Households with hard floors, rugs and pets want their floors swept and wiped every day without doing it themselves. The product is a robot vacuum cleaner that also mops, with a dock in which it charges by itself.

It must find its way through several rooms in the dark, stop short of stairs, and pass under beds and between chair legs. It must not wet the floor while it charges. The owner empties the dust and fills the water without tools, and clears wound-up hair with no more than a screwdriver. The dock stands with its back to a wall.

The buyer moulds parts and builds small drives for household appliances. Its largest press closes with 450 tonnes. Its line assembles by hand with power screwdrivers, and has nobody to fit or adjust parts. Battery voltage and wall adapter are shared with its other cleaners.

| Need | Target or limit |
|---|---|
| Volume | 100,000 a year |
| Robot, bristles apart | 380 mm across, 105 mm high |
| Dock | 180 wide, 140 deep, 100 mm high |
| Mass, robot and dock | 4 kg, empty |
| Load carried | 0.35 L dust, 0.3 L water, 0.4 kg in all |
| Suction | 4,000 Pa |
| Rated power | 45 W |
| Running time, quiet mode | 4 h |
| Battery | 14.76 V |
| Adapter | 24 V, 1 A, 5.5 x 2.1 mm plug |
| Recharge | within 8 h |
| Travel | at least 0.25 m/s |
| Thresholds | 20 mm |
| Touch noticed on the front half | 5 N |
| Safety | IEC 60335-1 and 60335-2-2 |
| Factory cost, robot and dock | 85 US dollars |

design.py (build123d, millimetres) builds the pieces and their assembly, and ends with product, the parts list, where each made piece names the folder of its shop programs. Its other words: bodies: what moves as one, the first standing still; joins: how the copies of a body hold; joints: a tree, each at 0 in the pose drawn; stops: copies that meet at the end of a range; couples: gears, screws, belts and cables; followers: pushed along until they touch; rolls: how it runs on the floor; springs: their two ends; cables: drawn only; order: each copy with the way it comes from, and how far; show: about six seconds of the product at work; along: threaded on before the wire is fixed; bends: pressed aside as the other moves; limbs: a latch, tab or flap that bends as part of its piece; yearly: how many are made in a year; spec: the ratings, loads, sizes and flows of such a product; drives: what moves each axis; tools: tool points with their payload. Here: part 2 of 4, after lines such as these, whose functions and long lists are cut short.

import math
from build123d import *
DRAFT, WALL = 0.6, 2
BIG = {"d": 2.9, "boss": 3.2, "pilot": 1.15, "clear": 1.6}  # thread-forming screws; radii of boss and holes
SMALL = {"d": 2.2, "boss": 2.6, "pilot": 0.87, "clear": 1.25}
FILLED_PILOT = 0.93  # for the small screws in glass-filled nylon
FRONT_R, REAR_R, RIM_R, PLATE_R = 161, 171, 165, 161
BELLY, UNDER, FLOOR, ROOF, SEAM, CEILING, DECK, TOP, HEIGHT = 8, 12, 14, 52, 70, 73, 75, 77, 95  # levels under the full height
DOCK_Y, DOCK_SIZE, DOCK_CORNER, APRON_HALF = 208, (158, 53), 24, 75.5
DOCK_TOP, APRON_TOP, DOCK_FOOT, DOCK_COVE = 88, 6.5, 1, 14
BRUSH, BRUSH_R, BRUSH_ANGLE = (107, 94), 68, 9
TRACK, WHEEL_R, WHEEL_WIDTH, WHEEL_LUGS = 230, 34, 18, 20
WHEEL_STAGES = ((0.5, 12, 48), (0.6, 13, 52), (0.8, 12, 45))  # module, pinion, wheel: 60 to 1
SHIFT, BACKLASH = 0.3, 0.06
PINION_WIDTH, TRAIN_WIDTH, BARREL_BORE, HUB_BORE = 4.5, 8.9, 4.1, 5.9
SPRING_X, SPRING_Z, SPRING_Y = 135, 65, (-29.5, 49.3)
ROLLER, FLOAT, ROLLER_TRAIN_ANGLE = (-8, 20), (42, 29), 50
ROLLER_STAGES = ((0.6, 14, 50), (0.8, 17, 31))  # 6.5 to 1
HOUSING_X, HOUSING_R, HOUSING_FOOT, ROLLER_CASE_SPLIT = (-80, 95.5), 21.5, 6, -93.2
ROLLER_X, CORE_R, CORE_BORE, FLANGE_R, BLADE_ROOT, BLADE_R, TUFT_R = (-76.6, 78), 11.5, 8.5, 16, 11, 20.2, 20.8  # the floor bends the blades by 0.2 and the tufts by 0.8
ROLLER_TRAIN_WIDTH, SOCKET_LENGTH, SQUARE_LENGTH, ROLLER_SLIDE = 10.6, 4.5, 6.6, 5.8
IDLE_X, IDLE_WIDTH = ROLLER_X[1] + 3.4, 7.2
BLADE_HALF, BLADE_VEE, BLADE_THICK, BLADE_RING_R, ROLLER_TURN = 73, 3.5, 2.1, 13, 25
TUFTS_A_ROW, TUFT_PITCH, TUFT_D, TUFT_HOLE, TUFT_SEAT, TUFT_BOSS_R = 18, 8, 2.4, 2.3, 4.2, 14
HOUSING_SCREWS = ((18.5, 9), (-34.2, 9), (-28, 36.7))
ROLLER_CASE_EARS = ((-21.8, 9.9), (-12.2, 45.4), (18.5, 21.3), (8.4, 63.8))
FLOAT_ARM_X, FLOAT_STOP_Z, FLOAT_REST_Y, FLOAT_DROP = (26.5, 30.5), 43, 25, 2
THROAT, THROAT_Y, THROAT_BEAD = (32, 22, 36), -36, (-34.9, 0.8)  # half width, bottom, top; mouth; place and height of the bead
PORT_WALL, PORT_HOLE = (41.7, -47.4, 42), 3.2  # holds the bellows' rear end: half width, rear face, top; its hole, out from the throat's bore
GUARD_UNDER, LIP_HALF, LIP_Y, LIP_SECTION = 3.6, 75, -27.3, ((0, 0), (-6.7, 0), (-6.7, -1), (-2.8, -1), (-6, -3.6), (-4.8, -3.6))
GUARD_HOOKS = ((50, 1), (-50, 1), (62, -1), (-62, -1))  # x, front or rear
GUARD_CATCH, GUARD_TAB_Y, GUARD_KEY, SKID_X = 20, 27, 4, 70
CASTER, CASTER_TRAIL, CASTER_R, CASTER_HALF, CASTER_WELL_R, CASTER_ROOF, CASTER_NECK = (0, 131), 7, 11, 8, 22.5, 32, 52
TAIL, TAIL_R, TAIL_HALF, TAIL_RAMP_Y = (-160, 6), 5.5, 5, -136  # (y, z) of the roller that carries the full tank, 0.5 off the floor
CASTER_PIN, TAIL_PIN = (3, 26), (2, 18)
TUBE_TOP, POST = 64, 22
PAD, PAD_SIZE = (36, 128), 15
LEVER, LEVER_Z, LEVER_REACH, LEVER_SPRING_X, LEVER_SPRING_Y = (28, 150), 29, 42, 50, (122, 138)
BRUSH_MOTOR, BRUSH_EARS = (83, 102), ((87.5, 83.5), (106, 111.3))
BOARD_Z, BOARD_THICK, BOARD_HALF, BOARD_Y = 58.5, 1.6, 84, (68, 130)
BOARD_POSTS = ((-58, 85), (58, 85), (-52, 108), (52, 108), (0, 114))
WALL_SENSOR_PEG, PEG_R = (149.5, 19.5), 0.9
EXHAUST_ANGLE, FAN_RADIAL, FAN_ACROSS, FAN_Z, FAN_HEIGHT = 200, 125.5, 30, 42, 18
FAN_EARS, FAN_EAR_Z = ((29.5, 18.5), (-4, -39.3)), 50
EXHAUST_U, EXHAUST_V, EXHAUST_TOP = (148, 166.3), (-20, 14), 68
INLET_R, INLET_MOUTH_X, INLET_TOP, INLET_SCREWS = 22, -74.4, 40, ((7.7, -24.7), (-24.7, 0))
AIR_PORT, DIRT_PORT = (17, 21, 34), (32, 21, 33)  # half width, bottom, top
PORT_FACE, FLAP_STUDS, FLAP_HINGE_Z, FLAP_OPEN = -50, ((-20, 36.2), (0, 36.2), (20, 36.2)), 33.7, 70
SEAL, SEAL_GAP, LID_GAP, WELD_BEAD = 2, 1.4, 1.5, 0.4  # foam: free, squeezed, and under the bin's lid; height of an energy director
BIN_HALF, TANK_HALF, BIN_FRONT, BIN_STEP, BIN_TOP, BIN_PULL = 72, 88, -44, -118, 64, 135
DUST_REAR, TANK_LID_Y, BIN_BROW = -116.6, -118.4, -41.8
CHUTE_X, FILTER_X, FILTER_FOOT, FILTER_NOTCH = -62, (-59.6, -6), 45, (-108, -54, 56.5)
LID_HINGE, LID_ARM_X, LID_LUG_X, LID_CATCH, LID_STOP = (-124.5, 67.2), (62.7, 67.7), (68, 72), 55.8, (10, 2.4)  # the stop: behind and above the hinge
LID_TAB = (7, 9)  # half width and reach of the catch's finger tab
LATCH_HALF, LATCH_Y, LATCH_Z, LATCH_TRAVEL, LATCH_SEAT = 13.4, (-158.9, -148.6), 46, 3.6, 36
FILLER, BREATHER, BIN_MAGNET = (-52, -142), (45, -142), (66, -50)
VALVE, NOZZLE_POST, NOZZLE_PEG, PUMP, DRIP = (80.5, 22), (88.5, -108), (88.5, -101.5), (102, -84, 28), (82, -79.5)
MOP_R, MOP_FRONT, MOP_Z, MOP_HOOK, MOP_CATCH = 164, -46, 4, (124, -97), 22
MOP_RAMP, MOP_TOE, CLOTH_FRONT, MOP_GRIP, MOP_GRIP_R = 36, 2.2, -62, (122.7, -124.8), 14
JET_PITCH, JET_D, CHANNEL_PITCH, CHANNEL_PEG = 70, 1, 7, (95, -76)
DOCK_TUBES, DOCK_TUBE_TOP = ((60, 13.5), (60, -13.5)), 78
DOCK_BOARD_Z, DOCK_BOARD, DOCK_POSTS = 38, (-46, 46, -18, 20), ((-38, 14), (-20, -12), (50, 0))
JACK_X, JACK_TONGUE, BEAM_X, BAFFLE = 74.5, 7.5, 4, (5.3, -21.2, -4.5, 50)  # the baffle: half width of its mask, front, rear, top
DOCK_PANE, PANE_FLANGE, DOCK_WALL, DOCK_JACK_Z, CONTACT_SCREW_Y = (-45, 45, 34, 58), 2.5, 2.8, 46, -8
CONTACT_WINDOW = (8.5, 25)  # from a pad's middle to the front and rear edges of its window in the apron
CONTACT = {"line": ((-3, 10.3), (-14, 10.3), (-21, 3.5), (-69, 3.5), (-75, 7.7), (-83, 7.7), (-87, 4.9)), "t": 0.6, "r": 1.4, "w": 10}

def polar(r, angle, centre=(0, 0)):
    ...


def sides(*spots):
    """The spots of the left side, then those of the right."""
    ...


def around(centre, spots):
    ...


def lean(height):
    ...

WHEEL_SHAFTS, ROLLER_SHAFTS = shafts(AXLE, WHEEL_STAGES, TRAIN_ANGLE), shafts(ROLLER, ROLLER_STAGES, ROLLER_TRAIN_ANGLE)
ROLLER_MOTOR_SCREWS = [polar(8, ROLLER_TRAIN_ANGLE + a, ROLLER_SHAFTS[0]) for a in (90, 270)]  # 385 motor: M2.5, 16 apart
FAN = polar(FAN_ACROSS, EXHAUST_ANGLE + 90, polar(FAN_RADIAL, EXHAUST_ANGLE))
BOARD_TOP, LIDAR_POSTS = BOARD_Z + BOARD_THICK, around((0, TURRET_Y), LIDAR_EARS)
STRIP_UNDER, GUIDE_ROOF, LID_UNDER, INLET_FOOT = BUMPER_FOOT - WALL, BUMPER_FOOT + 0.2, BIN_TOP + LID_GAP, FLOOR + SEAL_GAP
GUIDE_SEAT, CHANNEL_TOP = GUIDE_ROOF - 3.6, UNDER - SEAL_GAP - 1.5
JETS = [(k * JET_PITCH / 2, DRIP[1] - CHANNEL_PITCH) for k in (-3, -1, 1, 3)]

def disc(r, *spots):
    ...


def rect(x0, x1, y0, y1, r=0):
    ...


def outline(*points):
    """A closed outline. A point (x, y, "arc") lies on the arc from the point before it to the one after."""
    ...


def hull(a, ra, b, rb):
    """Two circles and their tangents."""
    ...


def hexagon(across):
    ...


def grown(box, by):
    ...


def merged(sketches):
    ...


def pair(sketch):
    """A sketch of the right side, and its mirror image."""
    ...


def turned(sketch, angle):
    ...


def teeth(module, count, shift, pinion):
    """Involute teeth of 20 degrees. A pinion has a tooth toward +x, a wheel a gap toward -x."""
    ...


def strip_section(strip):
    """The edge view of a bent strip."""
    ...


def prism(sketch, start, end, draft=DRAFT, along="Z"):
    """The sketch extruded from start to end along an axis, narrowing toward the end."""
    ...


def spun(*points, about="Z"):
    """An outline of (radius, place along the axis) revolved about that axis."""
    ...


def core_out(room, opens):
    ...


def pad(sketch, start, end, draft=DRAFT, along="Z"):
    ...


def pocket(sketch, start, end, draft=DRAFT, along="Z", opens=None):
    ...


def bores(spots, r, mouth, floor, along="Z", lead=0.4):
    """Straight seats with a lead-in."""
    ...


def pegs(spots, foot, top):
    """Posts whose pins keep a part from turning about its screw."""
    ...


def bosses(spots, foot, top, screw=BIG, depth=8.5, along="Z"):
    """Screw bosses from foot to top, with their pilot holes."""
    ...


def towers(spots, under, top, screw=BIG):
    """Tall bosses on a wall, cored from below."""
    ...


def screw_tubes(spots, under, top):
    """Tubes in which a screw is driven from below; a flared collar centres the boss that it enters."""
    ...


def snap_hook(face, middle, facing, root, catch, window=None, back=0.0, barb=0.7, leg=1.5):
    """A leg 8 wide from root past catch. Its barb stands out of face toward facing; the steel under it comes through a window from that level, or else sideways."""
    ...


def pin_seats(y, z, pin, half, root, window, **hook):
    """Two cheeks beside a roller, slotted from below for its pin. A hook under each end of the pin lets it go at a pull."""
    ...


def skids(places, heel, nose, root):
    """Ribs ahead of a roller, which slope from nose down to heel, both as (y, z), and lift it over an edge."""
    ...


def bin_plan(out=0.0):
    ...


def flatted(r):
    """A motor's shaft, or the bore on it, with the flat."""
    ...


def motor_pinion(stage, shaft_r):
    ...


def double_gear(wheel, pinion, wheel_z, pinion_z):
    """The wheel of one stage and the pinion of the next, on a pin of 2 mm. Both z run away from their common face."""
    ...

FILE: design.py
def make_first_gear():
    return double_gear(*WHEEL_STAGES[:2], (4, 0), (4, TRAIN_WIDTH))


def make_second_gear():
    return double_gear(*WHEEL_STAGES[1:], (5.2, TRAIN_WIDTH), (5.2, 0))


def make_axle_gear():
    (module, _, count), width = WHEEL_STAGES[2], 4.3
    with BuildPart() as p:
        pad(teeth(module, count, -SHIFT, False), width, 0, 0)
        pad(disc(5), width, TRAIN_WIDTH)
        pocket(disc(14.6) - disc(5), 0, width / 2, 0)
        pocket(disc(2.49), 0, width, 0.5)
        pocket(disc(2.49), TRAIN_WIDTH, width, 0.5)
    return p.part


AXLE_STEPS = ((4.5, -8.5, -7), (2.97, -7, 12.2), (2.5, 12.2, 21.2), (1.97, 21.2, 24.8))  # radius, from, to, about the wheel's middle; the journals 0.06 under their bushes


def axle_profile(head, *steps):
    """Each step behind the head ends in a lead-in."""
    return [(0, head[1]), head[:2], head[::2], *[point for r, a, b in steps for point in ((r, a), (r, b - 0.4), (r - 0.35, b))], (0, steps[-1][2])]


def make_axle():
    """Knurled where the hub and the gear are pressed on."""
    with BuildPart() as p:
        add(spun(*axle_profile(*AXLE_STEPS)))
    return p.part


def hub_outside():
    half, r = WHEEL_WIDTH / 2, WHEEL_R - 3.6
    return spun((0, -half), (r - 0.1, -half), (r, -1), (r + 0.7, -1), (r + 0.7, 1), (r, 1), (r - 0.1, half), (0, half))


def make_wheel_hub(drilled=True):
    half, r = WHEEL_WIDTH / 2, WHEEL_R - 5.6
    with BuildPart() as p:
        add(hub_outside())
        pocket(disc(r), half, WALL - half)
        pad(disc(7), WALL - half, WALL * 2 - half, 0)
        pad(disc(5.4), WALL * 2 - half, 5.4)
        pad(merged([turned(rect(4.5, r + 1, -0.7, 0.7), 60 * k) for k in range(6)]), WALL - half, 3)
        pocket(disc(4.8), -half, AXLE_STEPS[0][2], 0)
        pocket(disc(HUB_BORE / 2 if drilled else 2.8), 5.4, AXLE_STEPS[0][2], 0 if drilled else DRAFT)
        pocket(disc(HUB_BORE / 2 + 0.4), AXLE_STEPS[0][2], AXLE_STEPS[0][2] + 0.8, 45)
    return p.part


def make_tyre():
    half, pitch = WHEEL_WIDTH / 2, 360 / WHEEL_LUGS
    with BuildPart() as p:
        for way, first in ((1, 0), (-1, pitch / 2)):  # two staggered rows of lugs
            points = []
            for k in range(WHEEL_LUGS):
                a = first + k * pitch
                points += [polar(WHEEL_R - 1.6, a - 6.4), polar(WHEEL_R, a - 5.4), (*polar(WHEEL_R, a), "arc"), polar(WHEEL_R, a + 5.4), polar(WHEEL_R - 1.6, a + 6.4)]
            pad(outline(*points), 0, way * half)
        add(hub_outside(), mode=Mode.SUBTRACT)
    return p.part


def coil(outer, wire, length):
    with BuildPart() as p:
        pad(disc(outer / 2) - disc(outer / 2 - wire), 0, length, 0)
    return p.part


# outside, wire, fitted length, free length, active coils
WHEEL_SPRING = (6, 0.7, SPRING_Y[1] - SPRING_Y[0], 44, 46)
LEVER_SPRING = (5.2, 0.45, LEVER_SPRING_Y[1] - LEVER_SPRING_Y[0], 21, 10)
LATCH_SPRING = (6, 0.55, BIN_TOP - WALL - LATCH_SEAT, 33, 13)


def make_wheel_spring():
    return coil(*WHEEL_SPRING[:3])


def make_lever_spring():
    return coil(*LEVER_SPRING[:3])


def make_latch_spring():
    return coil(*LATCH_SPRING[:3])


# ---- Caster, about its swivel
STEM_D, STEM_Z, STEM_GROOVE = 5, (CASTER_ROOF - 7, CASTER_NECK + 3), (4, CASTER_NECK + 0.1, 0.75)  # groove for DIN 6799 size 4
THRUST_R, THRUST_HEIGHT = 3.5, 0.5  # the land that the chassis rests on


def make_caster_fork():
    with BuildPart() as p:
        pad(disc(CASTER_WELL_R - 1.5), FLOOR, CASTER_ROOF - 3)
        fillet(p.edges().group_by(Axis.Z)[-1], 2.5)
        pocket(disc(CASTER_WELL_R - 3.5), FLOOR, CASTER_ROOF - 5)
        pin_seats(-CASTER_TRAIL, CASTER_R, CASTER_PIN, CASTER_HALF, CASTER_ROOF - 5, CASTER_ROOF - 3)
        skids((-6.5, 0, 6.5), (CASTER_R - CASTER_TRAIL + 3, 2.5), (CASTER_WELL_R - 3, BELLY + 1), CASTER_ROOF - 5)
        pad(disc(4.8), CASTER_ROOF - 3, CASTER_ROOF - THRUST_HEIGHT, 0)
        pad(disc(THRUST_R), CASTER_ROOF - THRUST_HEIGHT, CASTER_ROOF, 0)
        pad(disc(5.3), CASTER_ROOF - 5, STEM_Z[0] - WALL)
        pocket(disc(STEM_D / 2), CASTER_ROOF, STEM_Z[0], 0.5)
    return p.part


def make_caster_roller():
    with BuildPart() as p:
        add(spun((0, -CASTER_HALF), (CASTER_R - 1.6, -CASTER_HALF), (CASTER_R, 0, "arc"), (CASTER_R - 1.6, CASTER_HALF), (0, CASTER_HALF)))
        for s in (-1, 1):
            pocket(disc(CASTER_R - 3.2) - disc(3.3), s * CASTER_HALF, s, 1)
            pocket(disc(1.67), s * CASTER_HALF, 0, 0.5)
    return p.part


def make_tail_roller():
    with BuildPart() as p:
        add(spun((0, -TAIL_HALF), (TAIL_R - 0.8, -TAIL_HALF), (TAIL_R, 0, "arc"), (TAIL_R - 0.8, TAIL_HALF), (0, TAIL_HALF)))
        for s in (-1, 1):
            pocket(disc(TAIL_PIN[0] / 2 + 0.15), s * TAIL_HALF, 0, 0.5)
    return p.part


def make_caster_stem():
    """Knurled where it is pressed into the fork."""
    r, (z0, z1), (groove, at, width) = STEM_D / 2, STEM_Z, STEM_GROOVE
    with BuildPart() as p:
        add(spun((0, z0), (r, z0), (r, at), (groove / 2, at), (groove / 2, at + width), (r, at + width), (r, z1 - 0.5), (r - 0.5, z1), (0, z1)))
    return p.part


# ---- Roller module
def arch(r):
    y, z = ROLLER
    return outline((y - r - 0.3, HOUSING_FOOT), (y + r + 0.3, HOUSING_FOOT), polar(r, 1, ROLLER), (y, z + r, "arc"), polar(r, 179, ROLLER))


def throat_plan(out=0.0):
    return rect(*grown((-THROAT[0], THROAT[0], *THROAT[1:]), out), 6 + out)


def guard_face(way):
    """Where the guard's hooks stand, ahead of the roller or behind it."""
    return ROLLER[0] + way * (HOUSING_R + 3.7)


def make_roller_housing():
    (x0, x1), y, outer, foot = HOUSING_X, ROLLER[0], HOUSING_R + 2.2, HOUSING_FOOT
    (a0, a1), r = FLOAT_ARM_X, SMALL["boss"]
    with BuildPart() as p:
        add(prism(arch(outer), x0, x1 + 3, 0, "X") & prism(rect(x0 - 5, x1 + 2.2, -50, 50), foot, 50))
        pad(throat_plan(WALL + lean(y - 10 - THROAT_Y)), y - 10, THROAT_Y, along="Y")
        for end in (THROAT_Y, THROAT_BEAD[0] + 0.6):  # keeps the bellows on
            pad(throat_plan(WALL + THROAT_BEAD[1]), THROAT_BEAD[0], end, math.degrees(math.atan((THROAT_BEAD[1] + 0.1) / abs(end - THROAT_BEAD[0]))), "Y")
        under_throat = prism(rect(-THROAT[0] - 4, THROAT[0] + 4, THROAT_Y - 1, y - HOUSING_R), foot, sum(THROAT[1:]) / 2)
        add(under_throat & prism(rect(-40, 40, y - outer - 0.7, y), sum(THROAT[1:]) / 2, foot))
        core_out(under_throat - p.part, "-Z")
        pad(pair(rect(a0, a1, y + outer - 6, FLOAT[0] + 4)), foot, FLOAT[1] + 4)
        for s in (-1, 1):
            pocket(outline((y + outer + 1.3, foot), (21, FLOAT[1] - 4), (FLOAT[0] + 5, FLOAT[1] - 4), (FLOAT[0] + 5, foot)), s * (a0 - 1), s * (a1 + 1), 0, "X", "-Z")
            pocket(disc(1.5, FLOAT), s * (a1 + 0.1), s * (a0 - 0.1), 0, "X")
        pad(disc(2, (y, FLOAT_STOP_Z)), -1.5, 1.5, 0, "X")  # meets the chassis at full lift
        pad(merged([rect(x - 5, x + 5, guard_face(way) - way * 0.1, guard_face(way) - way * 3) for x, way in GUARD_HOOKS]), foot, GUARD_CATCH)
        (fy, fz), (ry, rz), (ty, tz) = HOUSING_SCREWS
        lugs = [rect(y + outer - 1, fy + r, foot, fz + r), rect(ry - r, y - outer + 1, foot, rz + r), outline((ty - r - 0.3, tz - 10), (ty + 6, tz - 4), (ty + 6, tz + r), (ty - r, tz + r))]
        add(prism(merged(lugs), x0, x0 + 8, 0, "X") & prism(rect(x0 - 2, x0 + 7.5, ry - r + 0.05, fy + r - 0.05), foot, 50))
        core_out(prism(arch(HOUSING_R), x0, x1 + 1, 0, "X") & prism(rect(x0 - 5, x1, -50, 50), foot, 50), "-Z")
        pocket(disc(SMALL["pilot"], *HOUSING_SCREWS), x0, x0 + 6, along="X")
        pocket(rect(-45, 30, foot, 50), x0 - 3, x0, 0, "X")  # flat face for the gear case
        inside = prism(arch(HOUSING_R), -40, 40, 0, "X")
        core_out(prism(throat_plan(), THROAT_Y, y - 8, along="Y") - inside, "-Y")
        pocket(throat_plan(WALL + 1.5), THROAT_Y - 1.5, THROAT_Y, 0, "Y")  # face of the mouth
        pocket(rect(-GUARD_KEY - 0.15, GUARD_KEY + 0.15, y + HOUSING_R - 1, y + outer + 1), foot, foot + 3, 0)  # for the guard's key
    return p.part


def roller_case_plan(inset=0.0):
    motor, middle, output = ROLLER_SHAFTS
    return hull(output, 16 - inset, middle, 18.4 - inset) + hull(middle, 18.4 - inset, motor, 15.5 - inset)


def make_roller_gear_case():
    x0, (motor, middle, output) = HOUSING_X[0], ROLLER_SHAFTS
    floor = x0 - WALL
    with BuildPart() as p:
        pad(merged([arch(HOUSING_R + 2.2), *[hull(spot, 3, ROLLER, 8) for spot in HOUSING_SCREWS], roller_case_plan(), disc(SMALL["boss"] + 0.2, *ROLLER_CASE_EARS)]), x0, floor, along="X")
        pad(roller_case_plan(0.1) + disc(SMALL["boss"] + 0.1, *ROLLER_CASE_EARS), floor, ROLLER_CASE_SPLIT, along="X")
        pad(disc(9, output), x0, x0 + 2, 0, "X")
        pad(disc(2.1, middle), x0, x0 + 1.2, 0, "X")
        bores([middle], 1.02, floor, x0 + 0.05, "X", 0.3)
        pocket(roller_case_plan(1.8), ROLLER_CASE_SPLIT, floor, along="X")
        bores([output], 6.98, floor, x0 + 1, "X")
        pocket(disc(6.3, output), x0 + 1, x0 + 2, 0, "X")
        pocket(merged([disc(5.05, motor), disc(1.4, *ROLLER_MOTOR_SCREWS), disc(SMALL["clear"], *HOUSING_SCREWS)]), floor, x0, 0, "X")
        pocket(disc(FILLED_PILOT, *ROLLER_CASE_EARS), ROLLER_CASE_SPLIT, floor, along="X")
    return p.part


def make_roller_gear_lid():
    x, (_, middle, output) = ROLLER_CASE_SPLIT, ROLLER_SHAFTS
    with BuildPart() as p:
        pad(roller_case_plan() + disc(SMALL["boss"] + 0.2, *ROLLER_CASE_EARS), x, x - 1.8, 0, "X")
        pad((roller_case_plan(1.95) - roller_case_plan(2.95)) - disc(19, middle), x, x + 1.2, 0, "X")  # lip
        pad(disc(4.4, output) + disc(2.7, middle), x - 1.8, x - 4, 0, "X")
        bores([output], 2.58, x, x - 2.9, "X", 0.6)
        bores([middle], 1.02, x, x - 2.9, "X", 0.6)
        pocket(disc(SMALL["clear"], *ROLLER_CASE_EARS), x - 1.8, x, 0, "X")
    return p.part


def make_roller_pinion():
    return motor_pinion(ROLLER_STAGES[0], 1.15)


def make_roller_gear():
    return double_gear(*ROLLER_STAGES, (6, ROLLER_TRAIN_WIDTH), (6, 0))


def square_end(across):
    return turned(rect(-across / 2, across / 2, -across / 2, across / 2, 0.5), 45)


def make_socket_gear():
    """Its hub runs in the case's bush and takes the roller's square end."""
    module, _, count = ROLLER_STAGES[1]
    with BuildPart() as p:
        pad(teeth(module, count, -SHIFT, False), 0, 5, 0)
        pad(disc(5.95), 0, -SOCKET_LENGTH, 0.5)
        pad(disc(3.5), 5, ROLLER_TRAIN_WIDTH)
        pad(disc(2.5), ROLLER_TRAIN_WIDTH, 13.5, 0)
        pocket(disc(9.4) - disc(3.5), 5, 2.7, 0)
        pocket(turned(square_end(6.2), ROLLER_TRAIN_ANGLE - ROLLER_TURN), -SOCKET_LENGTH, 1.3)
        pocket(disc(1.3), 13.5, 3.3)
    return p.part


def chevron(width):
    """The upper blade seen from its edge: a vee whose ends lead, so that it sweeps dirt to the middle."""
    line = ((-BLADE_HALF, BLADE_VEE), (0, -BLADE_VEE), (BLADE_HALF, BLADE_VEE))
    return outline(*[(x, y - width / 2) for x, y in line], *[(x, y + width / 2) for x, y in line[::-1]])


def roller_tufts():
    """Place along the roller and angle about it of each tuft: two rows between the blades, each sweeping the other's gaps."""
    return [((k - (TUFTS_A_ROW - 1) / 2 + shift) * TUFT_PITCH, row) for row, shift in ((0, -0.25), (180, 0.25)) for k in range(TUFTS_A_ROW)]


def tuft_place(x, angle):
    return Location((x, 0, 0), (angle - 90, 0, 0)) * Location((0, 0, TUFT_BOSS_R - TUFT_SEAT))


def make_roller_core(drilled=True, hollow=True):
    x0, x1 = ROLLER_X
    with BuildPart() as p:
        pad(disc(CORE_R), x0 + 1, x1, 0, "X")
        for s in (-1, 1):
            add(prism(disc(FLANGE_R), x0 - 1, x0 + 3, 0, "X") & prism(rect(x0, x0 + 2, -20, 20), 0, s * 20))
        pad(square_end(5.9), x0 + 1, x0 - SQUARE_LENGTH, along="X")
        for s in (-1, 1):
            pad(turned(chevron(4.8), 90 - 90 * s), s * 9, s * 14)
            pocket(turned(chevron(BLADE_THICK), 90 - 90 * s), s * 14, s * BLADE_ROOT, 0)
        boss = spun((0, 0), (2.8, 0), (2.6, TUFT_SEAT), (0, TUFT_SEAT))  # gives a tuft's anchor its depth
        add([tuft_place(*tuft) * boss for tuft in roller_tufts()])
        if hollow:
            pocket(disc(CORE_BORE), x1, x0 + 3, 0.5, "X")
        pocket(disc(CORE_R + 1), x1 + 2, x1, 0, "X")
        if drilled:
            hole = spun((0, -0.7), (TUFT_HOLE / 2, 0), (TUFT_HOLE / 2, TUFT_SEAT + 1), (0, TUFT_SEAT + 1))
            add([tuft_place(*tuft) * hole for tuft in roller_tufts()], mode=Mode.SUBTRACT)
    return p.part


def make_roller_blade():
    """Both blades, moulded in one shot into the core's grooves, to which they bond; a ring round each end of the core ties them together."""
    core = make_roller_core(drilled=False, hollow=False)
    with BuildPart() as p:
        for s in (-1, 1):
            plan = turned(chevron(BLADE_THICK), 90 - 90 * s)
            pad(plan, s * BLADE_ROOT, s * 14, 0)
            pad(plan, s * 14, s * (BLADE_R + 0.5), 4)
            add(Pos(s * BLADE_HALF, 0) * spun((CORE_R - 1, -1.3), (BLADE_RING_R, -1.1), (BLADE_RING_R, 1.1), (CORE_R - 1, 1.3), about="X"))
        add(prism(disc(BLADE_R), -80, 80, 0, "X"), mode=Mode.INTERSECT)
        add(core, mode=Mode.SUBTRACT)
    return p.part


def make_roller_plug():
    """Closes the core's idle end; its stub stands in the bearing."""
    shoulder = IDLE_X - ROLLER_X[1]
    with BuildPart() as p:
        pad(disc(FLANGE_R), 0, 2, 0)
        pad(disc(CORE_BORE - 0.03), 0, -5, 0.5)
        pocket(disc(CORE_BORE - 1.9), -5, 0)
        pad(disc(3.3), 2, shoulder, 0)
        pad(disc(2.55), shoulder, shoulder + 5, 0.5)
        pocket(disc(1.1), 0, shoulder + 3)
    return p.part


def make_idle_cap():
    """Seat of a 685 bearing, about the roller. With the guard off it slides along the housing, and the roller leaves its socket."""
    plan = Pos(-ROLLER[0], -ROLLER[1]) * arch(HOUSING_R - 0.25)
    with BuildPart() as p:
        pad(plan, 0, IDLE_WIDTH)
        pocket(offset(plan, -1.8, kind=Kind.INTERSECTION, mode=Mode.PRIVATE) - disc(7.3), IDLE_WIDTH, WALL)
        pocket(disc(5.5), 0, 5, 0.5)
        pocket(disc(4.2), 5, IDLE_WIDTH, 0)
    return p.part


def make_felt_ring():
    with BuildPart() as p:
        pad(disc(9.2) - disc(6.1), 0, 1.5, 0)
    return p.part


def make_roller_guard():
    """Rides on two skids, which set the bristles' depth. A pull on the tabs cams the sloped hooks off their ledges."""
    (x0, x1), y, under, front, post = HOUSING_X, ROLLER[0], GUARD_UNDER, guard_face(1) + 2.5, IDLE_X + IDLE_WIDTH + 0.3
    tab = outline((front - 1.5, under), (GUARD_TAB_Y, HOUSING_FOOT), (GUARD_TAB_Y, HOUSING_FOOT + 2.2), (front - 1.5, HOUSING_FOOT))
    with BuildPart() as p:
        pad(rect(x0 + 0.3, x1 + 2.2, guard_face(-1) - 2.5, front, 3), HOUSING_FOOT, under, 25)
        pocket(rect(x0 + 3, IDLE_X - 0.3, y - 17, y + 17, 2), HOUSING_FOOT, under, 0)
        pocket(outline((LIP_Y, under), (y - 16.9, under), (y - 16.9, under + 1.8)), x0 + 5, IDLE_X - 2.3, 0, "X", "-Z")  # ramp ahead of the lip
        pad(rect(post, x1 - 0.3, y - 8, y + 8) - rect(post + 1.8, x1, y - 6.4, y + 6.4), HOUSING_FOOT, HOUSING_FOOT + 5)  # keeps the roller in its socket
        pad(rect(-GUARD_KEY, GUARD_KEY, y + HOUSING_R + 0.3, y + HOUSING_R + 3.3), HOUSING_FOOT, HOUSING_FOOT + 2.8, 10)  # keys the guard along the roller
        for s in (-1, 1):
            add(prism(outline((y + 17.3, under), (y + 19, 0), (y + 21.5, 0), (front - 1.3, under)), s * (SKID_X - 2), s * (SKID_X + 2), 0, "X") & prism(rect(s * (SKID_X - 1.3), s * (SKID_X + 1.3), y, front), under, 0, 2))
        for x, way in GUARD_HOOKS:
            if way > 0:
                pad(tab, x - 6, x + 6, 0, "X")
            snap_hook(guard_face(way), x, "-Y" if way > 0 else "+Y", HOUSING_FOOT, GUARD_CATCH, under, back=0.95, barb=0.8)
    return p.part


def make_guard_lip():
    """Wipes the floor behind the roller; raked back, so that it rides over an edge."""
    with BuildPart() as p:
        pad(outline(*LIP_SECTION), -LIP_HALF, LIP_HALF, 0, "X")
    return p.part


# Stations of the bellows as (behind the throat's mouth, out from its bore): sleeve, two folds, groove for the chassis' wall, lip
BELLOWS_OUTSIDE = ((-3.3, 3.2), (-2, 3.2), (-1.5, 3.9), (-0.6, 3.9), (0.6, 2.8), (1.1, 2.8), (2.1, 6.8), (3.3, 6.8), (4.3, 2.6), (4.7, 2.6), (5.7, 6.8), (6.9, 6.8), (7.9, 2.6), (8.2, 2.6),
                   (8.4, 4.8), (9.1, 4.8), (9.3, 3.4), (11.2, 3.4), (11.4, 5), (12.1, 5), (12.4, 2.9), (14.8, 5.4))
BELLOWS_INSIDE = ((-3.3, 1.6), (-1.7, 1.6), (-1.1, 2.4), (0.1, 1.6), (1.3, 1.6), (2.5, 6.3), (2.9, 6.3), (3.9, 2), (5.1, 2), (6.1, 6.3), (6.5, 6.3), (7.5, 2), (12.4, 2), (14.8, 4.5))


def make_bellows():
    """Stretched over the throat's bead and buttoned into the chassis, so that its folds take the float and nothing rubs."""
    skin = lambda stations: loft([Pos(0, THROAT_Y - behind) * (Plane.XZ * throat_plan(out)) for behind, out in stations], ruled=True, mode=Mode.PRIVATE)
    with BuildPart() as p:
        add(skin(BELLOWS_OUTSIDE))
        core_out(skin(BELLOWS_INSIDE), "-Y")
    return p.part


# ---- Side brush, about its shaft
BRUSH_ARMS, BRUSH_ARM_R, BRUSH_Z, BRUSH_DROOP, BRUSH_SEAT = (0, 120, 240), 30, (2.2, 6.5), 8, 7
BRISTLE_Z = 3.9


def bristle_place(angle):
    """Where the bristles leave an arm, z along them."""
    return Location((0, 0, 0), (0, 0, angle)) * Location((BRUSH_ARM_R, 0, BRISTLE_Z), (0, 90 + BRUSH_DROOP, 0))


def make_side_brush():
    """Moulded over the fused roots of its three tufts."""
    plan, tuft = merged([disc(11), *[turned(outline((5, -4.5), (BRUSH_ARM_R, -2.6), (BRUSH_ARM_R, 2.6), (5, 4.5)), a) for a in BRUSH_ARMS]]), make_side_tuft()
    with BuildPart() as p:
        for z in BRUSH_Z:
            pad(plan, BRISTLE_Z, z, 2)
        pad(disc(6), BRUSH_Z[1], 11.6, 1)
        pocket(hexagon(7.1), 11.6, 7, 0.5)
        pocket(disc(2.5), BRUSH_Z[0], 5.2, 0)
        pocket(disc(SMALL["clear"]), 7, 5.2, 0)
        add([bristle_place(a) * tuft for a in BRUSH_ARMS], mode=Mode.SUBTRACT)
    return p.part


# ---- Air way
def air_port(out=0.0):
    return rect(*grown((FAN[1] - AIR_PORT[0], FAN[1] + AIR_PORT[0], *AIR_PORT[1:]), out), 2)


def inlet_plan(r, mouth):
    x, y = FAN
    return outline((mouth, y - r), (mouth, y + r), (x, y + r), (x - r, y, "arc"), (x, y - r))


def make_inlet_duct():
    """Stands on two feet, with its rim on a gasket."""
    screws = around(FAN, INLET_SCREWS)
    with BuildPart() as p:
        pad(inlet_plan(INLET_R, INLET_MOUTH_X + 0.5), INLET_FOOT, INLET_TOP)
        pad(merged([hull(spot, BIG["boss"], FAN, BIG["boss"] + 1) for spot in screws]), INLET_FOOT, POST + 1.5)
        pad(disc(BIG["boss"] - 0.3, *screws), INLET_FOOT, FLOOR, 0)
        pocket(inlet_plan(INLET_R - WALL, INLET_MOUTH_X - 1.9), INLET_FOOT, INLET_TOP - WALL)
        pocket(disc(BIG["pilot"], *screws), FLOOR, POST + 1.5)
        bosses(around(FAN, FAN_EARS[:1]), INLET_TOP - 1, FAN_EAR_Z, depth=9.5)
        pocket(disc(14, FAN), INLET_TOP, INLET_TOP - WALL, 0)
        pocket(rect(FAN[1] - INLET_R - 1, FAN[1] + INLET_R + 1, INLET_FOOT, INLET_TOP), INLET_MOUTH_X + 3, INLET_MOUTH_X, 0, "X")  # flat face for the gasket
        pocket(air_port(), INLET_MOUTH_X, INLET_MOUTH_X - 3, 0, "X")
    return p.part


def make_duct_gasket():
    with BuildPart() as p:
        pad(inlet_plan(INLET_R - 0.4, INLET_MOUTH_X) - inlet_plan(INLET_R - 4.4, INLET_MOUTH_X - 4), 0, SEAL, 0)
    return p.part


def make_port_gasket():
    with BuildPart() as p:
        half, high = AIR_PORT[0], (AIR_PORT[2] - AIR_PORT[1]) / 2
        pad(rect(-half - 4.2, half + 4.2, -high - 4.5, high + 4.5, 2) - rect(-half, half, -high, high, 2), 0, 4, 0)
    return p.part


def make_fan_gasket():
    with BuildPart() as p:
        pad(disc(20) - disc(14), 0, 3, 0)
    return p.part


def make_exhaust_duct():
    """x points out of the robot. A cup that holds the foam against the vents; the fan blows in at its side."""
    (u0, u1), (v0, v1) = EXHAUST_U, EXHAUST_V
    box = (v0, v1, FLOOR, EXHAUST_TOP)
    with BuildPart() as p:
        pad(rect(*box, 2.5), u1, u0, along="X")
        pocket(rect(*grown(box, -1.6), 1), u1, u0 + 1.6, along="X")
        pad(rect(v0 + 1, v1 - 1, 27, 28.5) + rect(v0 + 1, v0 + 8, 55, 56.5), u0 + 1, u1 - 2.7, along="X")
        pocket(rect(v1 - 3, v1 + 1, FAN_Z - 0.4, FAN_Z + FAN_HEIGHT + 0.4), u1, u0 + 1.6, along="X")
    return p.part


def make_exhaust_foam():
    with BuildPart() as p:
        w, h = (EXHAUST_V[1] - EXHAUST_V[0]) / 2 - 1.5, (EXHAUST_TOP - FLOOR) / 2 - 1.5
        pad(rect(-w, w, -h, h, 1.5), 0, 4, 0)
    return p.part


def water_plan(inset=0.0):
    wall = WALL + inset
    return (rect(wall - TANK_HALF, TANK_HALF - wall, -175, BIN_STEP - wall) & disc(REAR_R - 0.2 - wall)) - rect(-14 - wall, 14 + wall, -175, LATCH_Y[1] + 0.6 + wall)


FILTER_BOX, FILTER_RESTS = (*FILTER_X, DUST_REAR + 0.4, BIN_FRONT - 2.4), (FILTER_X[0] + 10, FILTER_X[1] - 10)
FILTER_FOAM, FILTER_PLEATS = 2, 8


def make_bin():
    floor, (l0, l1), inner, front = FLOOR + WALL, LATCH_Y, BIN_HALF - WALL, BIN_FRONT - WALL
    with BuildPart() as p:
        with BuildSketch(mode=Mode.PRIVATE) as plan:
            add(bin_plan() & disc(REAR_R))
            fillet([v for v in plan.vertices() if v.Y > front and abs(v.X) > 1], 3.5)  # lead-in past the gasket
        pad(plan.sketch, BIN_TOP, FLOOR)
        pad(rect(FILTER_X[0] + 3, 8, front, BIN_BROW), BIN_TOP, BIN_TOP - 3.5)
        pad(rect(-5, 5, front, BIN_BROW + lean(BIN_TOP - LID_CATCH)), BIN_TOP, LID_CATCH)  # ledge of the lid's catch
        pocket(merged([rect(CHUTE_X + 1, inner, DUST_REAR, front, 2), rect(-inner, CHUTE_X - 1, DUST_REAR, front, 2), water_plan()]), BIN_TOP, floor)
        pocket(rect(CHUTE_X - 2, CHUTE_X + 2, *FILTER_NOTCH[:2]), BIN_TOP, FILTER_NOTCH[2])
        # shaft and finger recess of the latch
        pocket(rect(-14, 14, l0 - 0.5, l1 + 0.5) + rect(-14, 14, -175, l0 - 2.5), BIN_TOP, LATCH_SEAT)
        pocket(rect(-9.3, 9.3, l0 - 4, l0 + 1), BIN_TOP, LATCH_Z - LATCH_TRAVEL)
        pocket(rect(-13.6, 13.6, -175, l1) & disc(REAR_R - 2.6), FLOOR, LATCH_SEAT - WALL)
        pad(disc(2.1, (0, (l0 + l1) / 2)), LATCH_SEAT, LATCH_SEAT + 8, 2)
        # rests of the filter frame, the rib that holds it against its seal, seat of the magnet
        pad(merged([rect(x - 0.9, x + 0.9, DUST_REAR - 1, DUST_REAR + 6) for x in FILTER_RESTS]), floor, FILTER_FOOT)
        pad(rect(FILTER_X[1] - 0.4, FILTER_X[1] + 1.7, DUST_REAR - 1, DUST_REAR + 6), floor, FILTER_NOTCH[2])
        pocket(merged([rect(x - 4.2, x + 4.2, front - 1, BIN_FRONT + 0.2) for x in FILTER_RESTS]), BIN_TOP, BIN_TOP - 2, 0)
        pad(rect(BIN_MAGNET[0] - 4.3, inner + 0.5, BIN_MAGNET[1] - 4.3, front + 0.5), floor, floor + 3, 0)
        pocket(disc(3.05, BIN_MAGNET), floor + 3, floor, 0)
        # dirt in through a face that stands back for the bellows; air out, water out
        half, top = PORT_WALL[0] + 0.8, PORT_WALL[2] + 0.6
        pad(rect(-half - WALL, half + WALL, PORT_FACE - WALL - lean(FLAP_HINGE_Z - floor), front + 1), floor, top + WALL)
        pocket(rect(-half, half, PORT_FACE, BIN_FRONT + 1), FLOOR, top)
        pocket(rect(-DIRT_PORT[0], *DIRT_PORT, 4) + disc(1.1, *FLAP_STUDS), PORT_FACE + 1, PORT_FACE - WALL - 1, 0, "Y")
        pocket(air_port(), -BIN_HALF - 1, -inner + 1.5, 0, "X")
        pocket(disc(3, VALVE), BIN_STEP + 1, BIN_STEP - 3.5, 0, "Y")
    return p.part


def make_bin_flap():
    """Hangs inside the dirt port on three studs that are pulled through the wall. The air swings it up on its thinned hinge; dirt presses it shut."""
    half, y, stud = DIRT_PORT[0] + 2, PORT_FACE - WALL, PORT_FACE + 0.25
    with BuildPart() as p:
        pad(rect(-half, half, DIRT_PORT[1] - 2, FLAP_STUDS[0][1] + 2.8, 3), y, y - 1.2, 0, "Y")
        pocket(rect(-half - 1, half + 1, FLAP_HINGE_Z - 1, FLAP_HINGE_Z + 1), y - 1.2, y - 0.5, 0, "Y")
        add([Pos(x, 0, z) * spun((0, y), (1.15, y), (1.15, stud), (1.55, stud + 0.2), (0.7, stud + 2.2), (0, stud + 2.2), about="Y") for x, z in FLAP_STUDS])
    return p.part


def hinge_lugs(profile, x0, x1, foot):
    """A profile about the lid's hinge on each side, with draft from its foot."""
    y, z = LID_HINGE
    for s in (-1, 1):
        add(prism(profile, s * (x0 - 1), s * (x1 + 1), 0, "X") & prism(rect(s * x0, s * x1, y - 5, y + 20), foot, z + 3))


def make_tank_lid():
    (y, z), l0, top, (a0, a1) = LID_HINGE, LATCH_Y[0], BIN_TOP + WALL, LID_ARM_X
    with BuildPart() as p:
        plan = (bin_plan() & disc(REAR_R) & rect(-100, 100, -180, TANK_LID_Y)) - rect(-14, 14, -180, l0 - 2.5)
        pad(plan, BIN_TOP, top)
        pad(plan - disc(REAR_R - WALL), BIN_TOP, SEAM - 0.4)
        pad(rect(-30, 30, y - LID_STOP[0] - 1.8, y - LID_STOP[0]), top, z + LID_STOP[1])  # stop of the open lid
        pad((water_plan(0.1) - water_plan(1.3)) + pair(rect(a0 - 2, a1 + 2, y - 8, BIN_STEP - 2.5)), BIN_TOP, BIN_TOP - 1.5, 0)  # tongue of the welded seam
        pad(water_plan(-1.3) - water_plan(-0.7), BIN_TOP, BIN_TOP - WELD_BEAD, 30)  # energy director, which melts into the bin's rim
        hinge_lugs(disc(2.4, LID_HINGE) + rect(y - 2.4, y + 2.4, z - 2.5, z), *LID_LUG_X, top)
        pocket(pair(rect(a0 - 0.3, a1 + 0.3, y - 6, y + 3)), top, z - 2.7, 0)
        for s in (-1, 1):
            pocket(rect(y - 1.5, y + 1.5, z - 1.6, z + 1.5), s * (TANK_HALF + 0.5), s * (LID_LUG_X[1] - 0.1), 0, "X")
            pocket(disc(1, LID_HINGE), s * LID_LUG_X[1], s * LID_LUG_X[0], 0, "X")
        pocket(merged([disc(7, FILLER), disc(0.75, BREATHER), rect(-6.4, 6.4, l0 + 2.7, l0 + 7.1)]), top, BIN_TOP, 0)
    return p.part

def make_bin_lid():
    (y, z), top, rear = LID_HINGE, LID_UNDER + WALL, TANK_LID_Y + 0.3
    arm = disc(2.4, LID_HINGE) + outline((y, z + 2.4), (y, z - 0.9), (rear + 1, z - 0.9), (y + 18, top - 0.5), (y + 12, z + 2.4))
    with BuildPart() as p:
        pad(rect(-BIN_HALF, BIN_HALF, rear, BIN_BROW + 1.5, 3), LID_UNDER, top, 0)
        pad(rect(-BIN_HALF + 4.3, BIN_HALF - 4.3, y + 14, BIN_FRONT - 4, 5) - rect(-BIN_HALF + 5.7, BIN_HALF - 5.7, y + 15.4, BIN_FRONT - 5.4, 3.6), top, top + 2, 0)
        pad(merged([rect(FILTER_X[0] + 5, FILTER_X[1] - 5, at - 0.7, at + 0.7) for at in (FILTER_NOTCH[0] + 8, FILTER_NOTCH[1] - 8)]), LID_UNDER, FILTER_FOOT + 1.8 + FILTER_FOAM + FILTER_PLEATS)  # hold the filter down
        snap_hook(BIN_BROW + 0.1, 0, "-Y", LID_UNDER, LID_CATCH, top, back=0.2, leg=1.3)
        # a finger under the catch's tab bends it off its ledge and lifts the lid
        (half, reach), leg, tab = LID_TAB, BIN_BROW + 1.4, LID_CATCH - 1
        pad(rect(-3.8, 3.8, leg - 0.6, leg + 2), LID_UNDER, tab - 1.8)
        pad(rect(-half, half, leg + 0.8, leg + reach, 2), tab, tab - 1.8, 0)
        pocket(rect(-half - 1, half + 1, leg, leg + reach + 1), top, tab)
        hinge_lugs(arm, *LID_ARM_X, z - 2.5)
        for s in (-1, 1):
            pocket(disc(1.1, LID_HINGE), s * LID_ARM_X[1], s * LID_ARM_X[0], 0.5, "X")
    return p.part


def make_lid_seal():
    """On the rims of the bin and of the filter frame, so that no air passes the filter by."""
    (x0, x1, y0, y1), side = FILTER_BOX, BIN_HALF - 4
    clean = merged([rect(-side, CHUTE_X - 2, y0 + 2.5, y1 - 2.5), rect(x0 + 2.5, x1 - 2.5, y0 + 2.5, y1 - 2.5), rect(-side, x1 - 3, *FILTER_NOTCH[:2])])
    with BuildPart() as p:
        pad(rect(-BIN_HALF, BIN_HALF, TANK_LID_Y + 0.3, BIN_BROW - 0.8, 3) - clean - rect(x1 + 1.5, side, y0 + 2.5, y1 - 2.5, 2), 0, SEAL, 0)
    return p.part


def make_bin_latch():
    """Pressed down by its ledge, whose lip draws the bin out; the ramp lets the bin slide home."""
    l0, l1 = LATCH_Y
    with BuildPart() as p:
        pad(rect(-LATCH_HALF, LATCH_HALF, l0, l1, 1.5), LATCH_Z, BIN_TOP)
        pad(rect(-8.7, 8.7, 2 - REAR_R, l0 + 1, 1), LATCH_Z, LATCH_Z + 2.4, 0)
        pad(rect(-7.5, 7.5, 2.1 - REAR_R, 3.9 - REAR_R), LATCH_Z + 2.4, LATCH_Z + 5.4)
        pad(rect(-6, 6, l0 + 2.9, l0 + 6.9), BIN_TOP, CEILING - 0.4)
        pocket(outline((l0 + 3.6, CEILING - 0.4), (l0 + 7.2, CEILING - 0.4), (l0 + 7.2, SEAM - 0.6)), -6.5, 6.5, 0, "X", "+Z")
        pocket(rect(-11.7, 11.7, l0 + 1.7, l1 - 1.7, 1), LATCH_Z, BIN_TOP - WALL)
    return p.part


def make_filter_frame():
    x0, x1, y0, y1 = FILTER_BOX
    with BuildPart() as p:
        pad(rect(*FILTER_BOX, 2.5), BIN_TOP, FILTER_FOOT)
        pad(merged([rect(x - 4, x + 4, y1 - 1, BIN_FRONT) for x in FILTER_RESTS]), BIN_TOP, BIN_TOP - 2, 0)
        pocket(rect(*grown(FILTER_BOX, -1.5), 1), BIN_TOP, FILTER_FOOT + 1.5)
        pocket(rect(x0 - 1, x0 + 2, *FILTER_NOTCH[:2]), BIN_TOP, FILTER_NOTCH[2])
        with BuildSketch(mode=Mode.PRIVATE) as windows:
            with Locations(((x0 + x1) / 2, (y0 + y1) / 2)), GridLocations(16.2, 32.3, 3, 2):
                RectangleRounded(14.4, 30.5, 1.5)
        pocket(windows.sketch, FILTER_FOOT + 1.5, FILTER_FOOT, 0)
    return p.part


def filter_plan(inset):
    x0, x1, y0, y1 = FILTER_BOX
    return rect(*grown(((x0 - x1) / 2, (x1 - x0) / 2, (y0 - y1) / 2, (y1 - y0) / 2), -inset), 1)


def make_filter_foam():
    with BuildPart() as p:
        pad(filter_plan(1.6), 0, FILTER_FOAM, 0)
    return p.part


def make_filter_seal():
    """Between the frame and the bin's partition, round the clean air's way."""
    with BuildPart() as p:
        pad(rect(FILTER_BOX[2] + 2, FILTER_BOX[3] - 2, FILTER_NOTCH[2] - 6, BIN_TOP, 1) - rect(*FILTER_NOTCH, BIN_TOP + 5, 1), 0, SEAL, 0)
    return p.part


def make_tank_plug():
    with BuildPart() as p:
        add(spun((0, 1.6), (10, 1.6), (10, 0), (7.3, 0), (7.3, -2.2), (7.7, -2.6), (6.6, -4.5), (0, -4.5)))
        pad(rect(8, 17, -4, 4, 2), 0, 1.6, 0)
        pocket(disc(5), -4.5, 0)
    return p.part


def make_tank_nozzle():
    x, px = VALVE[0], NOZZLE_POST[0]
    tip, tail = BIN_STEP - 7, BIN_STEP + 14
    with BuildPart() as p:
        add(Pos(x, 0) * spun((0, tip), (1.3, tip), (1.75, tip + 1.5), (1.75, tail - 2.5), (2, tail - 2.3), (1.4, tail), (0, tail), about="Y"))
        pad(rect(x - 3, px, BIN_STEP + 4.5, BIN_STEP + 7.5) + hull((px, BIN_STEP + 7.5), 3, NOZZLE_PEG, 3), -1, 1, 0)
        pocket(disc(SMALL["clear"], NOZZLE_POST) + disc(1.35, NOZZLE_PEG), 1, -1, 0)
        for end in (tip, tail):
            pocket(disc(0.9, (x, 0)), end, (tip + tail) / 2, 0.5, "Y")
    return p.part


def mop_plan(front, inset=0.0):
    """With a notch for the tail roller."""
    with BuildSketch() as s:
        add((disc(MOP_R - inset) & rect(-170, 170, -170, front)) - rect(-12.5 - inset, 12.5 + inset, -170, TAIL_RAMP_Y + 1.5 + inset))
        fillet(s.vertices(), 5)
    return s.sketch


def mop_ramp(inset=0.0):
    """What lies under the plate's sloped front."""
    run = lambda z: (MOP_FRONT - inset - (UNDER - 0.8 - z) / math.tan(math.radians(MOP_RAMP)), z)
    return prism(outline(run(0), (MOP_FRONT + 5, 0), (MOP_FRONT + 5, UNDER + 1), run(UNDER + 1)), -170, 170, 0, "X")


def channel_plan(half):
    """From the inlet to the middle, then forked twice, so that the way to each jet is equally long."""
    (x, y), step = DRIP, CHANNEL_PITCH
    feed = [(x, x, y, y + step), (0, x, y + step, y + step), (0, 0, y, y + step), (-JET_PITCH, JET_PITCH, y, y)]
    forks = [run for at in (-JET_PITCH, JET_PITCH) for run in ((at, at, y - step, y), (at - JET_PITCH / 2, at + JET_PITCH / 2, y - step, y - step))]
    return merged([rect(*grown(run, half)) for run in feed + forks])


def make_mop_plate():
    """Its front is a ramp for thresholds, and shields the cloth's edge. A fingertip on each tab presses its hooks out; the pump drives the water through a closed channel to four jets."""
    top = MOP_Z + 2.5
    with BuildPart() as p:
        pad(mop_plan(MOP_FRONT), UNDER, MOP_TOE)
        pad(disc(MOP_GRIP_R - 2, *sides(MOP_GRIP)) & disc(REAR_R - 1), UNDER, UNDER - WALL, 0)
        add(mop_ramp(), mode=Mode.SUBTRACT)
        pocket(rect(-170, 170, -170, CLOTH_FRONT + 0.5), MOP_TOE, MOP_Z, 0)
        core_out(prism(mop_plan(MOP_FRONT - 1, 1.8), UNDER, top) - mop_ramp(3.4), "+Z")
        pad(merged([rect(x - 0.7, x + 0.7, rear, JETS[0][1] - 4) for x, rear in ((-60, -140), (0, TAIL_RAMP_Y + 2.5), (60, -140))]), top, UNDER - 0.2)
        pad(channel_plan(2.6), top, CHANNEL_TOP, 0)
        pocket(channel_plan(1), CHANNEL_TOP, top, 0)
        pocket(disc(JET_D / 2, *JETS), top, MOP_Z, 0)
        pegs(sides(CHANNEL_PEG), top, CHANNEL_TOP)
        for x, y in sides(MOP_HOOK):
            snap_hook(x, y, "+X" if x > 0 else "-X", top, MOP_CATCH, MOP_Z, back=1.2, barb=1, leg=1.6)
    return p.part


def make_channel_lid():
    (x, y), top = JETS[-1], CHANNEL_TOP + 1.5
    with BuildPart() as p:
        pad(rect(*grown((-x, x, y, y + 2 * CHANNEL_PITCH), 2.6), 2), CHANNEL_TOP, top, 0)
        pad(channel_plan(2.1) - channel_plan(1.5), CHANNEL_TOP, CHANNEL_TOP - WELD_BEAD, 30)  # energy director, which melts into the channel's rim
        pocket(disc(1, DRIP) + disc(PEG_R + 0.1, *sides(CHANNEL_PEG)), top, CHANNEL_TOP, 0)
    return p.part


def make_drip_seal():
    """Closed-cell foam between the channel's inlet and the chassis' spigot."""
    with BuildPart() as p:
        pad(disc(5) - disc(2), 0, SEAL, 0)
    return p.part


def make_mop_cloth():
    """Thicker than the room under the plate, so that its pile presses on the floor."""
    with BuildPart() as p:
        pad(mop_plan(CLOTH_FRONT, 1), 0, MOP_Z + 0.5, 0)
    return p.part


# ---- Dock, about its tower
def tower_plan(inset=0.0):
    return rect(*grown((-DOCK_SIZE[0] / 2, DOCK_SIZE[0] / 2, -DOCK_SIZE[1] / 2, DOCK_SIZE[1] / 2), -inset), DOCK_CORNER - inset)


def apron_plan(inset=0.0):
    """Two prongs carry the contacts; the caster stands between them, the side brush beside them."""
    with BuildSketch() as s:
        half = ((0, 0), (APRON_HALF, 0), (APRON_HALF, -51), (50, -71), (50, -94), (21, -94), (21, -55), (0, -55))  # under the robot
        add(pair(outline(*half)))
        fillet([v for v in s.vertices() if v.Y < -1], 7)
        if inset:
            offset(amount=-inset, kind=Kind.INTERSECTION)
    return s.sketch


def dock_form(inset, apron_inset):
    """Tower and apron, blended by a cove."""
    with BuildPart() as p:
        pad(rect(-110, 110, -110, 60), DOCK_FOOT, APRON_TOP - apron_inset, 0)
        pad(tower_plan(inset + 0.6), APRON_TOP - apron_inset, 40, 0)
        fillet(p.faces().filter_by(Plane.XY).sort_by(Axis.Z)[1].inner_wires()[0].edges(), DOCK_COVE + apron_inset)
        add(prism(apron_plan(inset), DOCK_FOOT, 30), mode=Mode.INTERSECT)
        pad(tower_plan(inset), DOCK_FOOT, DOCK_TOP - inset)
        fillet(p.edges().group_by(Axis.Z)[-1], 3 - min(inset, 2.2))
    return p.part


def make_dock_shell():
    outside, room = dock_form(0, 0), dock_form(DOCK_WALL, 1.6)
    with BuildPart() as p:
        add(outside)
        core_out(room, "-Z")
        bosses(sides(*DOCK_TUBES), DOCK_TOP - DOCK_WALL, DOCK_TUBE_TOP, depth=8.3)
        pocket(disc(2.05), DOCK_TOP, DOCK_TOP - DOCK_WALL, 0)
        y, (front, rear) = PAD[1] - DOCK_Y, CONTACT_WINDOW
        pocket(pair(rect(PAD[0] - 5.6, PAD[0] + 5.6, y - front, y + rear, 1)), APRON_TOP, APRON_TOP - 1.6, 0)  # each contact rises until it meets its window's rear edge
        pocket(rect(*DOCK_PANE, 4), -DOCK_SIZE[1] / 2 - 1, -DOCK_SIZE[1] / 2 + 4.5, 0, "Y")
        pocket(rect(-6, 6, DOCK_JACK_Z - 6, DOCK_JACK_Z + 6, 3), DOCK_SIZE[0] / 2 + 1, JACK_X, 0, "X")  # for a 5.5 x 2.1 barrel plug, at the side so that the back stands against a wall
    return p.part


def make_dock_base():
    top, inset = DOCK_FOOT + 1.6, DOCK_WALL + 0.25
    with BuildPart() as p:
        pad(tower_plan(inset) + apron_plan(inset), DOCK_FOOT, top)
        pad(tower_plan(inset + 0.1) - tower_plan(inset + 1.6) - rect(-80, 80, -40, -3), top, top + 3)
        pad(pair(rect(PAD[0] - 9.5, PAD[0] - 8, -86, -20) + rect(PAD[0] + 8, PAD[0] + 9.5, -86, -20)) + rect(-0.75, 0.75, -50, -20), top, APRON_TOP - 1.6, 0)
        pad(pair(merged([rect(PAD[0] + s * (CONTACT["w"] / 2 + 0.2), PAD[0] + s * 8.2, -68, -64) for s in (-1, 1)])), top, APRON_TOP - 1.6, 0)  # guide each contact into its window
        half, front, rear, high = BAFFLE  # parts the two homing beams; the edges of its mask end them on the middle line
        pad(rect(-1.3, 1.3, front + 1, rear) + rect(-half, half, front, front + 2.5), top, high)
        screw_tubes(sides(*DOCK_TUBES), DOCK_FOOT, DOCK_TUBE_TOP)
        towers(DOCK_POSTS, DOCK_FOOT, DOCK_BOARD_Z)
        bosses(sides((PAD[0], CONTACT_SCREW_Y)), top, CONTACT["line"][0][1] - CONTACT["t"] / 2, SMALL, 7.4)
        pad(pair(rect(PAD[0] - 5, PAD[0] + 5, CONTACT_SCREW_Y - 0.7, CONTACT_SCREW_Y + 0.7) - disc(2, (PAD[0], CONTACT_SCREW_Y))), top, CONTACT["line"][0][1] - CONTACT["t"] / 2)
    return p.part


def make_dock_window():
    x0, x1, z0, z1 = DOCK_PANE
    box = (x0, x1, (z0 - z1) / 2, (z1 - z0) / 2)
    with BuildPart() as p:
        pad(rect(*grown(box, -0.15), 3.9), 0, DOCK_WALL - 0.1, 0)
        pad(rect(*grown(box, PANE_FLANGE), 4), 0, -1.3, 0)
        pocket(rect(*grown(box, -2), 2), -1.3, 0.7, 0)
    return p.part


PIPE_FOOT = DOCK_BOARD_Z + BOARD_THICK + 2 - DOCK_TOP + DOCK_WALL


def make_light_pipe():
    """Along x from the underside of the dock's top."""
    with BuildPart() as p:
        add(spun((0, DOCK_WALL), (2, DOCK_WALL), (2, 0), (4, -0.04), (4, -1.4), (1.6, -1.5), (1.6, PIPE_FOOT), (0, PIPE_FOOT), about="X"))
    return p.part


def make_dock_contact():
    with BuildPart() as p:
        pad(strip_section(CONTACT), -CONTACT["w"] / 2, CONTACT["w"] / 2, 0, "X")
        pocket(disc(SMALL["clear"], (0, CONTACT_SCREW_Y)), 12, 9, 0)
    return p.part


# ---- Boards
BOARD_OUTLINE = ((-BOARD_HALF, BOARD_Y[0]), (BOARD_HALF, BOARD_Y[0]), (BOARD_HALF, 118), (BOARD_HALF - 12, BOARD_Y[1]), (12 - BOARD_HALF, BOARD_Y[1]), (-BOARD_HALF, 118))
BOARD_HOLE = 3.2


def dock_board_outline():
    """With a slot for the baffle and a tongue for the jack."""
    (x0, x1, y0, y1), slot = DOCK_BOARD, BAFFLE[2] + 0.2
    tongue = [(x1 - 3, JACK_TONGUE + 3), (x1, JACK_TONGUE), (JACK_X - 2, JACK_TONGUE), (JACK_X, JACK_TONGUE - 2)]
    return [(x0, y0), (-1.4, y0), (-1.4, slot - 0.6), (-0.8, slot), (0.8, slot), (1.4, slot - 0.6), (1.4, y0), (x1 - 3, y0), *[(x, -y) for x, y in tongue], *tongue[::-1], (x1 - 3, y1), (x0, y1)]


# The main board's sockets: edge, and place along it
SOCKETS = {"left wheel": ("left", 88), "fan": ("left", 101.5), "left cliff": ("left", 112.5),
           "wall": ("right", 74.5), "right wheel": ("right", 88), "side brush": ("right", 100), "right cliff": ("right", 112.5),
           "level": ("rear", -56), "roller": ("rear", -44), "lidar": ("rear", 19), "hall": ("rear", 44), "speaker": ("rear", 53), "pump": ("rear", 62),
           "left bumper": ("front", -65), "front left cliff": ("front", -53.5), "carpet": ("front", -38), "left pad": ("front", -24), "front sensor": ("front", 22),
           "right pad": ("front", 38), "front right cliff": ("front", 53.5), "right bumper": ("front", 65)}
PLUG_Z, CONTACT_WIRE_Y = BOARD_TOP + 2.4, -4.5


def socket_place(name):
    """The middle of a socket's mouth, and the way that it faces."""
    edge, along = SOCKETS[name]
    return {"left": ((-BOARD_HALF, along), (-1, 0)), "right": ((BOARD_HALF, along), (1, 0)), "rear": ((along, BOARD_Y[0]), (0, -1)), "front": ((along, BOARD_Y[1]), (0, 1))}[edge]


def make_main_board():
    with BuildPart() as p:
        pad(outline(*BOARD_OUTLINE), 0, BOARD_THICK, 0)
        pocket(disc(BOARD_HOLE / 2, *BOARD_POSTS), BOARD_THICK, 0, 0)
    return p.part


def make_dock_board():
    with BuildPart() as p:
        pad(outline(*dock_board_outline()), 0, BOARD_THICK, 0)
        pocket(disc(BOARD_HOLE / 2, *DOCK_POSTS), BOARD_THICK, 0, 0)
    return p.part


# ---- Bought parts
def rod(*steps):
    """Round steps of (radius, from, to) along z."""
    with BuildPart() as p:
        for r, z0, z1 in steps:
            pad(disc(r), z0, z1, 0)
    return p.part


def ring(bore, outside, length):
    with BuildPart() as p:
        pad(disc(outside / 2) - disc(bore / 2), 0, length, 0)
    return p.part


def bush(bore, outside, length):
    """Sintered, with its bore in the middle of H7 as pressed in."""
    plain = ring(bore + 0.01, outside, length)
    with BuildPart() as p:
        add(plain)
        chamfer(p.edges().filter_by(GeomType.CIRCLE), 0.3)
    return p.part


def pan_screw(d, length, head, high, point):
    with BuildPart() as p:
        add(spun((0, -length), (d * 0.1 if point else d * 0.38, -length), (d / 2, -length + (0.8 * d if point else 0.3)), (d / 2, 0), (head / 2, 0), (head / 2, high * 0.55), (head * 0.33, high), (0, high)))
        pocket(rect(-head * 0.27, head * 0.27, -0.3, 0.3) + rect(-0.3, 0.3, -head * 0.27, head * 0.27), high, high * 0.4, 0)
    return p.part


def dowel(d, length):
    with BuildPart() as p:
        pad(disc(d / 2), 0, length, 0)
        chamfer(p.edges().filter_by(GeomType.CIRCLE), 0.2)
    return p.part


def knurled_pin(d, length, start, end):
    pin = dowel(d, length)
    with BuildPart() as p:
        add(pin)
        pad(disc(d / 2 + 0.04), start, end, 0)
    return p.part


def make_e_clip():
    with BuildPart() as p:
        pad(disc(4.5) - disc(2) - outline((0, -1.6), (5, -2.3), (5, 2.3), (0, 1.6)), 0, 0.7, 0)
    return p.part


def can_motor(r, length, boss, shaft, screws):
    """The face at z = 0, with two M2.5 holes."""
    with BuildPart() as p:
        pad(disc(r), 0, -length, 0)
        fillet(p.edges().filter_by(GeomType.CIRCLE), 0.8)
        pad(disc(boss), 0, 1.6, 0)
        pocket(disc(shaft + 0.05), 1.6, -length, 0)
        pocket(disc(r - 3.3), -7, 7 - length, 0)
        pocket(disc(1.25, (0, screws), (0, -screws)), 0, -5, 0)
    return p.part


def make_wheel_motor():
    can = can_motor(12.2, 31, 3.2, 1, 8.5)
    with BuildPart() as p:
        add(can)
        pad(disc(11) - disc(2), -31, -33, 0)  # Hall board
        pad(rect(-9.8, -7, -5, 5), -33, -37, 0)
    return p.part


def make_wheel_rotor():
    with BuildPart() as p:
        pad(disc(1), -37, 2, 0)
        pad(flatted(1), 2, 6.8, 0)
        pad(disc(8.5), -7.5, -23.5, 0)  # armature
        pad(disc(6), -34, -36.5, 0)  # eight-pole magnet
    return p.part


def make_roller_motor():
    can = can_motor(13.85, 38, 5, 1.15, 8)
    with BuildPart() as p:
        add(can)
        pad(disc(5) + rect(-1.5, 1.5, 10, 10.5) + rect(-1.5, 1.5, -10.5, -10), -38, -41, 0)
    return p.part


def make_roller_rotor():
    with BuildPart() as p:
        pad(disc(1.15), -37.8, 7, 0)
        pad(flatted(1.15), 7, 12.8, 0)
        pad(disc(10.1), -7.5, -30.5, 0)  # armature
    return p.part


def ears(spots, toward, z, screw=BIG):
    """Screw ears of a bought unit, 2 thick on z."""
    pad(merged([hull(spot, screw["boss"] + 0.3, toward, screw["boss"] + 0.8) for spot in spots]), z, z + 2, 0)
    pocket(disc(screw["clear"], *spots), z + 2, z, 0)


def make_brush_gearmotor():
    with BuildPart() as p:
        pad(disc(14, BRUSH) + disc(13.5, BRUSH_MOTOR), FLOOR + 0.5, 28, 0)
        pad(disc(12.2, BRUSH_MOTOR), 28, 51, 0)
        pad(disc(3.2, BRUSH_MOTOR), 51, 53, 0)
        ears(BRUSH_EARS[:1], BRUSH_MOTOR, POST)
        ears(BRUSH_EARS[1:], BRUSH, POST)
        pocket(disc(4.3, BRUSH), FLOOR + 0.5, 25, 0)
    return p.part
